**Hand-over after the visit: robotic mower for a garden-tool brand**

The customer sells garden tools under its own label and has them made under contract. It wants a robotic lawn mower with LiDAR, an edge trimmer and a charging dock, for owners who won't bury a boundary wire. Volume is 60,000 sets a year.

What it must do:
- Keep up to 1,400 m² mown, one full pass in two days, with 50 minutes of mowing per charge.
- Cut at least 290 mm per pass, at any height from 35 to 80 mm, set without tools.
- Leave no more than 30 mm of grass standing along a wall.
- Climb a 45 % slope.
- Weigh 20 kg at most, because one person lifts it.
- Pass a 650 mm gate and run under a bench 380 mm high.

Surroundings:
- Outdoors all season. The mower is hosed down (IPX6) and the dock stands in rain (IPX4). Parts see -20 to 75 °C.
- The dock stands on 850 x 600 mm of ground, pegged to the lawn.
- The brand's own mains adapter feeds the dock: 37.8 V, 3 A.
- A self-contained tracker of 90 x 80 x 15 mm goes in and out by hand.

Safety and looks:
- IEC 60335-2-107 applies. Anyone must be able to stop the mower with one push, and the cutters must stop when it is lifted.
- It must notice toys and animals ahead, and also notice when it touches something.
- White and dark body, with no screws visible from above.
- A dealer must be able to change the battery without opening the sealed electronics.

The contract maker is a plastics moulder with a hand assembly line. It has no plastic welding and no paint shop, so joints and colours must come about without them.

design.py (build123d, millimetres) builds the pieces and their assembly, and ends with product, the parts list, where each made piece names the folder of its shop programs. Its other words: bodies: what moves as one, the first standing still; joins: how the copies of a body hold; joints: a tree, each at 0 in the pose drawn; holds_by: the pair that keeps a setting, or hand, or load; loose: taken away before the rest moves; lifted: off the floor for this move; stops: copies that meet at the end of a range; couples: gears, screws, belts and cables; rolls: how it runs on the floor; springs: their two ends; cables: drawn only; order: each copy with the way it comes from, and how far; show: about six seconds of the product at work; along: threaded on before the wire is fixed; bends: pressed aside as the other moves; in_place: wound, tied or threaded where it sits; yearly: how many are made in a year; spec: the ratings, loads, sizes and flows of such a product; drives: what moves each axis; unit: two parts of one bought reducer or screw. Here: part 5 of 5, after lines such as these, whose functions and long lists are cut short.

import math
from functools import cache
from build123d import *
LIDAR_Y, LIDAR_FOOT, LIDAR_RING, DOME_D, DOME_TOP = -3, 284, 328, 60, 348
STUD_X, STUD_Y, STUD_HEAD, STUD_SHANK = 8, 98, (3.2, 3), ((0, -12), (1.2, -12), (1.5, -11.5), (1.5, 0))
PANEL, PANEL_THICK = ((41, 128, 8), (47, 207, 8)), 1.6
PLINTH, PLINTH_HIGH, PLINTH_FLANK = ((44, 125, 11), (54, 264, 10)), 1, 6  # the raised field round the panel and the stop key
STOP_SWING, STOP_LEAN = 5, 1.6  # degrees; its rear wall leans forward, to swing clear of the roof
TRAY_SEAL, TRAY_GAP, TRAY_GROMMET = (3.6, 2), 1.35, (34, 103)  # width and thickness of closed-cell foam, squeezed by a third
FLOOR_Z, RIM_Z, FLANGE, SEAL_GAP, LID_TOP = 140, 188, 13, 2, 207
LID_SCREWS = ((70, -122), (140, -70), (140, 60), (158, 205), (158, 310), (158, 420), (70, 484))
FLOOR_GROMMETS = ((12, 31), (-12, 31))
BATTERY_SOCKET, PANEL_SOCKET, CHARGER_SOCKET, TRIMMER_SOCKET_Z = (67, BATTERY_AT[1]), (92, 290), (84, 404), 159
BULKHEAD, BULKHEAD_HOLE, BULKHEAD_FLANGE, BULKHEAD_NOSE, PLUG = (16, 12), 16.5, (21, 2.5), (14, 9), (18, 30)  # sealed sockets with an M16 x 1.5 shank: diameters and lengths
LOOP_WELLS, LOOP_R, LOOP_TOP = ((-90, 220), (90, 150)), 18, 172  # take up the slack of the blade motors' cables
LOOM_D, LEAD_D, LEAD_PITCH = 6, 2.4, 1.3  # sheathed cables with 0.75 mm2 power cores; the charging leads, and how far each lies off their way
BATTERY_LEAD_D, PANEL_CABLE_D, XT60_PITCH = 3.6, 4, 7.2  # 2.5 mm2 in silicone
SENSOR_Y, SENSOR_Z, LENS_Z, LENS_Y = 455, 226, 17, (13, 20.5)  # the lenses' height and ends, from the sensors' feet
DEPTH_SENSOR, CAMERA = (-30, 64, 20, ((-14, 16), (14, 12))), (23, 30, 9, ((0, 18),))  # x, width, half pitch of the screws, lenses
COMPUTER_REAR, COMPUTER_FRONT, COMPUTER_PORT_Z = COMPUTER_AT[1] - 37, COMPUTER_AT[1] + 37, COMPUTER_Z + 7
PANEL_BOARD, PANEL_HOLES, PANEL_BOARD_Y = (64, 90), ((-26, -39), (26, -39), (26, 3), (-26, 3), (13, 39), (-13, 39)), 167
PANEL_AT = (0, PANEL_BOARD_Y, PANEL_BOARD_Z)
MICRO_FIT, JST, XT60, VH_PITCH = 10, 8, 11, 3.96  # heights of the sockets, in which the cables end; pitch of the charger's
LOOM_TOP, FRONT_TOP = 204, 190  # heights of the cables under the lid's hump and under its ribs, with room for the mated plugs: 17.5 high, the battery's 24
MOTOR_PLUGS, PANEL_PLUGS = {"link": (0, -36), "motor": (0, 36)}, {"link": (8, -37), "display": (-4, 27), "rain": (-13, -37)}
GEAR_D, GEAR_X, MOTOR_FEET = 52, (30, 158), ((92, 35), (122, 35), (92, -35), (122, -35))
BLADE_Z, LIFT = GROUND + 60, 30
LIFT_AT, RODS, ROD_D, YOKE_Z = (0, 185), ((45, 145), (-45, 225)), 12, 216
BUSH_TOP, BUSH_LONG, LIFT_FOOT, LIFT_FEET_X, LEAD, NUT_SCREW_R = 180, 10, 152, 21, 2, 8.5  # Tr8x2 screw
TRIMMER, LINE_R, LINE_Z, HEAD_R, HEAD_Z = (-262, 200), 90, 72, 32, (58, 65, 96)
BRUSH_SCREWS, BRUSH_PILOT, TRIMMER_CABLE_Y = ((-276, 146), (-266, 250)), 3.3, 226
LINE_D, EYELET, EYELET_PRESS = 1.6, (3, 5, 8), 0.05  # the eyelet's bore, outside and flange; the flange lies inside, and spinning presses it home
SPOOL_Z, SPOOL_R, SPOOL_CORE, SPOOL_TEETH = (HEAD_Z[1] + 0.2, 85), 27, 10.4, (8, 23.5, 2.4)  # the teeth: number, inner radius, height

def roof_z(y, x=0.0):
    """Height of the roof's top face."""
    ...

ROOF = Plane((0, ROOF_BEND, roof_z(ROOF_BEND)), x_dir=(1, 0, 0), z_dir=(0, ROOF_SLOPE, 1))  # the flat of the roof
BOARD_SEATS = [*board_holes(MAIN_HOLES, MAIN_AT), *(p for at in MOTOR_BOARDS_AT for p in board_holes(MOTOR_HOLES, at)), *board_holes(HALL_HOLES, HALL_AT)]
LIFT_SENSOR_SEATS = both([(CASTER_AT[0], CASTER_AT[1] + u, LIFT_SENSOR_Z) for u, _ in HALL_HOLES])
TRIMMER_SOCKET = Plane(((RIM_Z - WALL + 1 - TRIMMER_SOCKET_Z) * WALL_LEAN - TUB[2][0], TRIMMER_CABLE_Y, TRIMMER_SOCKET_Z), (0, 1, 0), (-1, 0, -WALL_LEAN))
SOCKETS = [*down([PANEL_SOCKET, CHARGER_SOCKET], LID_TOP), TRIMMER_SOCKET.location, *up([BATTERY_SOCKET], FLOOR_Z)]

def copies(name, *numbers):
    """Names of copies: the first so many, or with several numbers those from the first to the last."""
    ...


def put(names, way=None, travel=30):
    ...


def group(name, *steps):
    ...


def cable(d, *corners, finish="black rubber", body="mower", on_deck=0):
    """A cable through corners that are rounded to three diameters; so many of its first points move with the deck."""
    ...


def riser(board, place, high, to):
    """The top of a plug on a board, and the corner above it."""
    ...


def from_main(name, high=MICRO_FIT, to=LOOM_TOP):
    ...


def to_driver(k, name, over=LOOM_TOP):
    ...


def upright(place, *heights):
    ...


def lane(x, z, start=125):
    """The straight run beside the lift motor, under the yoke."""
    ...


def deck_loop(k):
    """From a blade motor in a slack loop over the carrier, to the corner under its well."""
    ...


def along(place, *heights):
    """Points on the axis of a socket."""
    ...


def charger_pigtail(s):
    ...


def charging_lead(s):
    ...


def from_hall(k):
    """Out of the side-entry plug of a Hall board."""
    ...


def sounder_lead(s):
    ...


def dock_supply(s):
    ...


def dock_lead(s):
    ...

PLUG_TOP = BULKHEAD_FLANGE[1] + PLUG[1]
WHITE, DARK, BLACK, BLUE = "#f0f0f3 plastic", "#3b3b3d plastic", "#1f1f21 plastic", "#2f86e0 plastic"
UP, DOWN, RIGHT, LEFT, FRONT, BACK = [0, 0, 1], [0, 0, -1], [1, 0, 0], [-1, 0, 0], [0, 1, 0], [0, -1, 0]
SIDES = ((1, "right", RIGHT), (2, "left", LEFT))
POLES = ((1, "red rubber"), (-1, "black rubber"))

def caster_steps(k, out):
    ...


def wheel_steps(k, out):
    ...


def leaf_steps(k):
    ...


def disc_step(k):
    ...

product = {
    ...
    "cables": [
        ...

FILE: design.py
        cable(2, (BATTERY_SOCKET[0], BATTERY_SOCKET[1] + 6, FLOOR_Z + BULKHEAD[1]), (BATTERY_SOCKET[0] + 1, BATTERY_SOCKET[1] + 11, 182.5), *from_main("thermistor", JST, 182.5)[::-1]),
        *(cable(LOOM_D, *from_main(f"{side} wheel"), *to_driver(k - 1, "link")) for k, side, _ in SIDES),
        *(cable(LOOM_D, *((out[0] * x, y, z) for x, y, z in ((GEAR_X[0], 12, 110), *upright(FLOOR_GROMMETS[0], 110, 161.5), (16, 74, 161.5), (66, 80, 170), (101, 88, LOOM_TOP))), *to_driver(k - 1, "motor"))
          for k, _, out in SIDES),
        cable(LOOM_D, *from_main("right disc"), (-10, 68, LOOM_TOP), *lane(-20.5, 175), (-8, 276, FRONT_TOP), *to_driver(2, "link", FRONT_TOP)),
        cable(LOOM_D, *from_main("left disc"), (-23, 68, LOOM_TOP), *lane(-27.2, 175), (-34, 280, FRONT_TOP), *to_driver(3, "link", FRONT_TOP)),
        cable(LOOM_D, *from_main("trimmer"), (-38, 70, LOOM_TOP), (-34, 100, 168), *lane(-27.2, 168), (-44, 278, 170), (-78, 296, FRONT_TOP), *to_driver(4, "link", FRONT_TOP)),
        cable(LOOM_D, *deck_loop(0), *upright(LOOP_WELLS[0], 198), (-74, 274, 198), (-66, 300, 192), *to_driver(3, "motor", 192), on_deck=12),
        cable(LOOM_D, *deck_loop(1), *upright(LOOP_WELLS[1], 198.5), (66, 272, 198.5), (52, 298, 191), *to_driver(2, "motor", 191), on_deck=12),
        cable(LOOM_D, *along(SOCKETS[2], PLUG_TOP, PLUG_TOP + 8), (-208, TRIMMER_CABLE_Y, 148), (-233, TRIMMER_CABLE_Y, 148), (-241, 211, 148)),
        cable(LOOM_D, *along(SOCKETS[2], -BULKHEAD[1], -BULKHEAD[1] - 20), (-121, 270, 168), (-130, 320, FRONT_TOP), *to_driver(4, "motor", FRONT_TOP)),
        *(cable(1.2, *sounder_lead(s), finish=colour) for s, colour in POLES),
        cable(3.5, *from_main("lift", JST, 187), (9, 70, 187), (0, 120, LIFT_FOOT + 12), (0, LIFT_AT[1] - 15, LIFT_FOOT + 12)),
        cable(3, *from_main("bumper", JST, 186), (1, 60, 186), *lane(-19, 168), (-12, 290, 168), (-12, 396, 168), *from_hall(0)[::-1]),
        cable(3, *from_main("left caster", JST, 186), (-15.5, 56, 186), *lane(-22, 162), (-26, 280, 162), (-76, 294, 160), (-76, 380, 182), *from_hall(2)[::-1]),
        cable(3, *from_main("right caster", JST, 193), (22, 66, 193), *lane(19.5, 175), (50, 292, 171), (51, 400, 176), (60, 420, 187), *from_hall(1)[::-1]),
        cable(4, *from_main("computer", JST + 2, 191.5), (18, 70, 186), *lane(21, 168), (45, 282, 162), (80, 282, COMPUTER_PORT_Z), (80, COMPUTER_REAR, COMPUTER_PORT_Z)),
        cable(4, *upright((0, LIDAR_Y), LIDAR_FOOT, 211), (52, 30, 211), (80, 96, 211), (112, 112, 186), (128, 126, 179), (139, 180, 179), (139, 262, 170),
              (115, 286, COMPUTER_PORT_Z), (115, COMPUTER_REAR, COMPUTER_PORT_Z)),
        cable(3.5, *upright((CAMERA[0], SENSOR_Y), SENSOR_Z, 180), (76, 425, COMPUTER_PORT_Z), (76, COMPUTER_FRONT, COMPUTER_PORT_Z)),
        cable(3.5, *upright((DEPTH_SENSOR[0], SENSOR_Y), SENSOR_Z, 186), (30, 464, 174), (90, 445, COMPUTER_PORT_Z), (90, COMPUTER_FRONT, COMPUTER_PORT_Z)),
        cable(PANEL_CABLE_D, *from_main("panel", JST, 188), (33, 92, 188), (96, 112, 180), (126, 128, 186), (135, 180, 186), (135, 284, 182), *upright(PANEL_SOCKET, 182, LID_TOP - BULKHEAD[1])),
        cable(PANEL_CABLE_D, *upright(PANEL_SOCKET, LID_TOP + PLUG_TOP, 253), (86, 240, 250), (80, TRAY_GROMMET[1], 248), *upright(TRAY_GROMMET, 248, 284), riser(PANEL_AT, PANEL_PLUGS["link"], JST + 1, 0)[0]),
        cable(1, *riser(PANEL_AT, PANEL_PLUGS["display"], JST, 286.2), *upright((-4, 184), 286.2, roof_z(184) + PLINTH_HIGH - PANEL_THICK - 3), finish="#c98a2b plastic"),
        *(cable(1.2, *((x + s, y, z) for x, y, z in riser(PANEL_AT, PANEL_PLUGS["rain"], JST, 288)), (s * STUD_X, 108, 288), (s * STUD_X, STUD_Y + 1.5, 288)) for s in (1, -1)),
        *(cable(LEAD_D, *lead(s), finish=colour) for lead in (charger_pigtail, charging_lead) for s, colour in POLES),
        *(cable(LEAD_D, *lead(s), finish=colour, body="dock") for lead in (dock_supply, dock_lead) for s, colour in POLES),
        cable(LINE_D, *((TRIMMER[0] - r, TRIMMER[1], LINE_Z) for r in (SPOOL_R - 4, LINE_R)), finish=BLUE, body="trimmer"),  # the free end of the trimmer's line
    ],
    "order": [
        put("Tub-1"), put(copies("Grommet", 4), UP, 60), put(["Guide bush-1", "Float bush-1"], UP, 60), put(["Lower bush-1", "Lower float bush-1"], DOWN), put(copies("Rod wiper", 2), DOWN),
        put(copies("Keeper screw", 2), UP), put(copies("Keeper washer", 2), DOWN), put(copies("Keeper screw", 3, 4), DOWN),
        put("Battery socket-1", DOWN), put("Bulkhead nut-4", UP, 60), put("Loom socket-3", list(TRIMMER_SOCKET.z_dir)), {"put": ["Bulkhead nut-3"], "path": [list(TRIMMER_SOCKET.z_dir * -12), [0, 0, 60]]},
        group("bumper", put("Bumper-1"), put("Bumper magnet-1", UP), put(copies("Bumper spring", 2), BACK)), put("@bumper", DOWN, 100),
        put(copies("Bumper washer", 3), DOWN, 90), put(copies("Bumper screw", 3), DOWN, 90),
        *(step for k, _, out in SIDES for step in caster_steps(k, out)),
        *(put([f"Wheel motor-{k}", f"Wheel shaft-{k}"], DOWN, 70) for k in (1, 2)), put(copies("Wheel motor screw", 8), DOWN),
        put(["Lift motor-1", "Lead screw-1"], UP, 70), put(copies("Lift screw", 2), UP, 70),
        *(disc_step(k) for k in (1, 2)),
        group("deck", put("Deck shield-1"), put("Deck carrier-1", UP), put(copies("Shield screw", 4), DOWN), put(copies("Shield nut", 4), UP),
              *(put([f"Blade motor-{k}", f"Blade rotor-{k}"], UP, 50) for k in (1, 2)), put(copies("Blade motor screw, thread lock", 6), DOWN),
              put(copies("Guide rod", 2), UP), put(copies("Rod washer", 2), DOWN), put(copies("Rod screw, thread lock", 2), DOWN), put(copies("Disc hub", 2), DOWN), put(copies("Hub washer", 2), DOWN), put(copies("Hub screw, thread lock", 2), DOWN),
              put("@disc 1", DOWN), put("@disc 2", DOWN), put(copies("Disc screw, thread lock", 6), DOWN)),
        put("@deck", DOWN, 130),
        group("yoke", put("Lift yoke-1"), put("Lead nut-1", UP), put(copies("Lift screw", 3, 4), UP)), put("@yoke", UP, 60), put(copies("Rod screw, thread lock", 3, 4), UP),
        put(["Main board-1", *copies("Hall board", 3), "Computer-1", *copies("Motor board", 5)], UP, 60), put([*copies("Board screw", len(BOARD_SEATS + LIFT_SENSOR_SEATS)), *copies("Computer screw", 4)], UP, 60),
        group("lid", put("Lid-1"), put(["Vent plug-1", *copies("Loom socket", 2), "LiDAR gasket-1", "Sensor gasket-1"], UP), put(["Sounder-1", *copies("Bulkhead nut", 2)], DOWN),
              put(["LiDAR-1", "LiDAR rotor-1"], UP), put(["Depth sensor-1", "Camera-1"], UP), put(copies("Sensor screw", 8), DOWN, 100), put("Sensor boot-1", FRONT)),
        put("Lid seal-1", UP, 80), put("@lid", UP, 90), put(copies("Lid screw", 2 * len(LID_SCREWS)), UP, 60),
        group("tail", put("Tail cover-1"), put("Grip-1", FRONT, 60), put(copies("Tail screw", 2), FRONT, 60)), put("@tail", UP, 90), put(copies("Grip screw", 4), UP, 90),
        group("panel", put("Control panel-1"), put(["Display-1", "Keypad-1"], DOWN)), group("key", put("Stop key-1"), put(copies("Key magnet", 2), DOWN)),
        group("hatch", put("Hatch-1"), put("Hatch magnet-1", list(-ROOF.z_dir))), group("bay", put("Hatch bay-1"), put("Hatch magnet-2", UP)),
        group("tray", put("Panel tray-1"), put("Tray grommet-1", UP), put("Panel board-1", UP), put(copies("Panel board screw", len(PANEL_HOLES)), UP), put(copies("Key spring", 2), UP)),
        group("shell", put("Shell-1"), put(copies("Charging plate", 2), UP), put(copies("Plate screw", 4), UP, 50),
              *(put(name, UP, 80) for name in ("Right surround-1", "Left surround-1", "Sensor window-1"))),
        group("top", put("Roof-1"), put("Cowl-1", UP), put(copies("Cowl screw", 4), DOWN), put(copies("Rain stud", 2), UP), put("@panel", UP), put("@key", DOWN, 50), put("Tray seal-1", DOWN, 50), put("@tray", DOWN, 60),
              put("@hatch", DOWN, 50), put("@bay", DOWN, 50), put(copies("Tray screw", 8), DOWN), put("@shell", DOWN, 100), put(copies("Roof screw", 6), DOWN, 60)),
        put("Right skirt-1", RIGHT, 90), put("Left skirt-1", LEFT, 90), put(copies("Skirt screw", 6), DOWN, 110),
        put(copies("Loom plug", 2), UP, 40),  # the top's two leads are plugged in while it is held above the lid
        put("@top", UP, 220), put(copies("Shell screw", 6), DOWN, 150), {"put": ["Axle cover-1"], "path": [[0, 0, -36], [0, -12, 0], [0, 0, -60]]}, put(copies("Axle cover screw", 8), DOWN, 70),
        group("battery", put("Battery box-1"), put("Battery-1", UP, 60), put("Battery pad-1", UP)), put("@battery", DOWN, 70), put(copies("Battery screw", 4), DOWN, 60),
        put("Rear cover-1", BACK, 100), put(copies("Rear cover screw", 4), DOWN, 100),
        *(step for k, _, out in SIDES for step in wheel_steps(k, out)),
        group("spool", put("Spool-1"), {"put": ["Trimmer line-1"], "in_place": "wound"}),
        group("cup", put("Spool cup-1"), {"put": ["Eyelet-1"], "path": [[8, 0, 0], [0, 0, -30]]}), group("button", put("Release button-1"), put("Button spring-1", LEFT, 10)),
        group("trimmer", put("Trimmer bracket-1"), put(["Trimmer motor-1", "Trimmer rotor-1"], UP, 90), put(copies("Trimmer motor screw, thread lock", 3), DOWN, 50), put("Trimmer hood-1", UP, 60),
              put(copies("Trimmer screw", 5, 6), DOWN, 80), put("Brush-1", DOWN, 80), put(copies("Trimmer screw", 7, 8), DOWN, 80),
              put("Line knife-1", DOWN, 80), put(copies("Knife screw", 2), DOWN, 80), put("@cup", DOWN, 40), put("@button", DOWN, 40), put("@spool", DOWN, 40), put("Spool cap-1", DOWN), put("Spool screw, thread lock-1", DOWN)),
        {"put": ["Loom plug-3"], "path": [list(TRIMMER_SOCKET.z_dir * 20), [0, 0, -140]]}, put("@trimmer", LEFT, 90), put(copies("Trimmer screw", 4), DOWN, 100),
        group("dock", put("Dock tower-1"), *(step for k in (1, 2) for step in leaf_steps(k)), put(copies("Dock liner", 2), DOWN, 240), put(copies("Dock screw", 4), DOWN, 60),
              put("Dock base-1", DOWN, 40), put(copies("Dock screw", 5, 8), DOWN, 60), put(copies("Tower screw", 4), UP), put("Dock board-1", DOWN, 50), put(copies("Dock board screw", 2), DOWN, 50),
              put("Dock socket-1", FRONT), {"put": ["Socket nut-1"], "path": [[0, -18, 0], [0, 0, -50]]}),
        put("@dock", FRONT, 800),
    ],
    "show": [
        {"move": {"roll": -800, "dock": 800, "scan": 720}, "seconds": 2},
        {"move": {"roll": -1300, "dock": 1300, "deck lift": -LIFT, "scan": 1080, "right caster.turn": 180, "left caster.turn": -180}, "seconds": 1.5},
        {"move": {"roll": -800, "dock": 800, "scan": 1800, "right caster.turn": 0, "left caster.turn": 0, "left disc": -1800, "right disc": -1800, "trimmer": -3600}, "seconds": 2.5, "steady": True},
        {"move": {"deck lift": LIFT, "stop key": STOP_SWING}, "seconds": 1},
    ],
    # The mass is the mower's and the dock's. The mower's tub and panel tray are IPX6 and the dock IPX4; the first digit is not rated
    "spec": {"grams": 17800 + 3300, "volts": 32.4, "watts": 115, "ip": 46, "run_hours": 50 / 60, "use": "outdoor", "celsius": [-20, 75]},
}
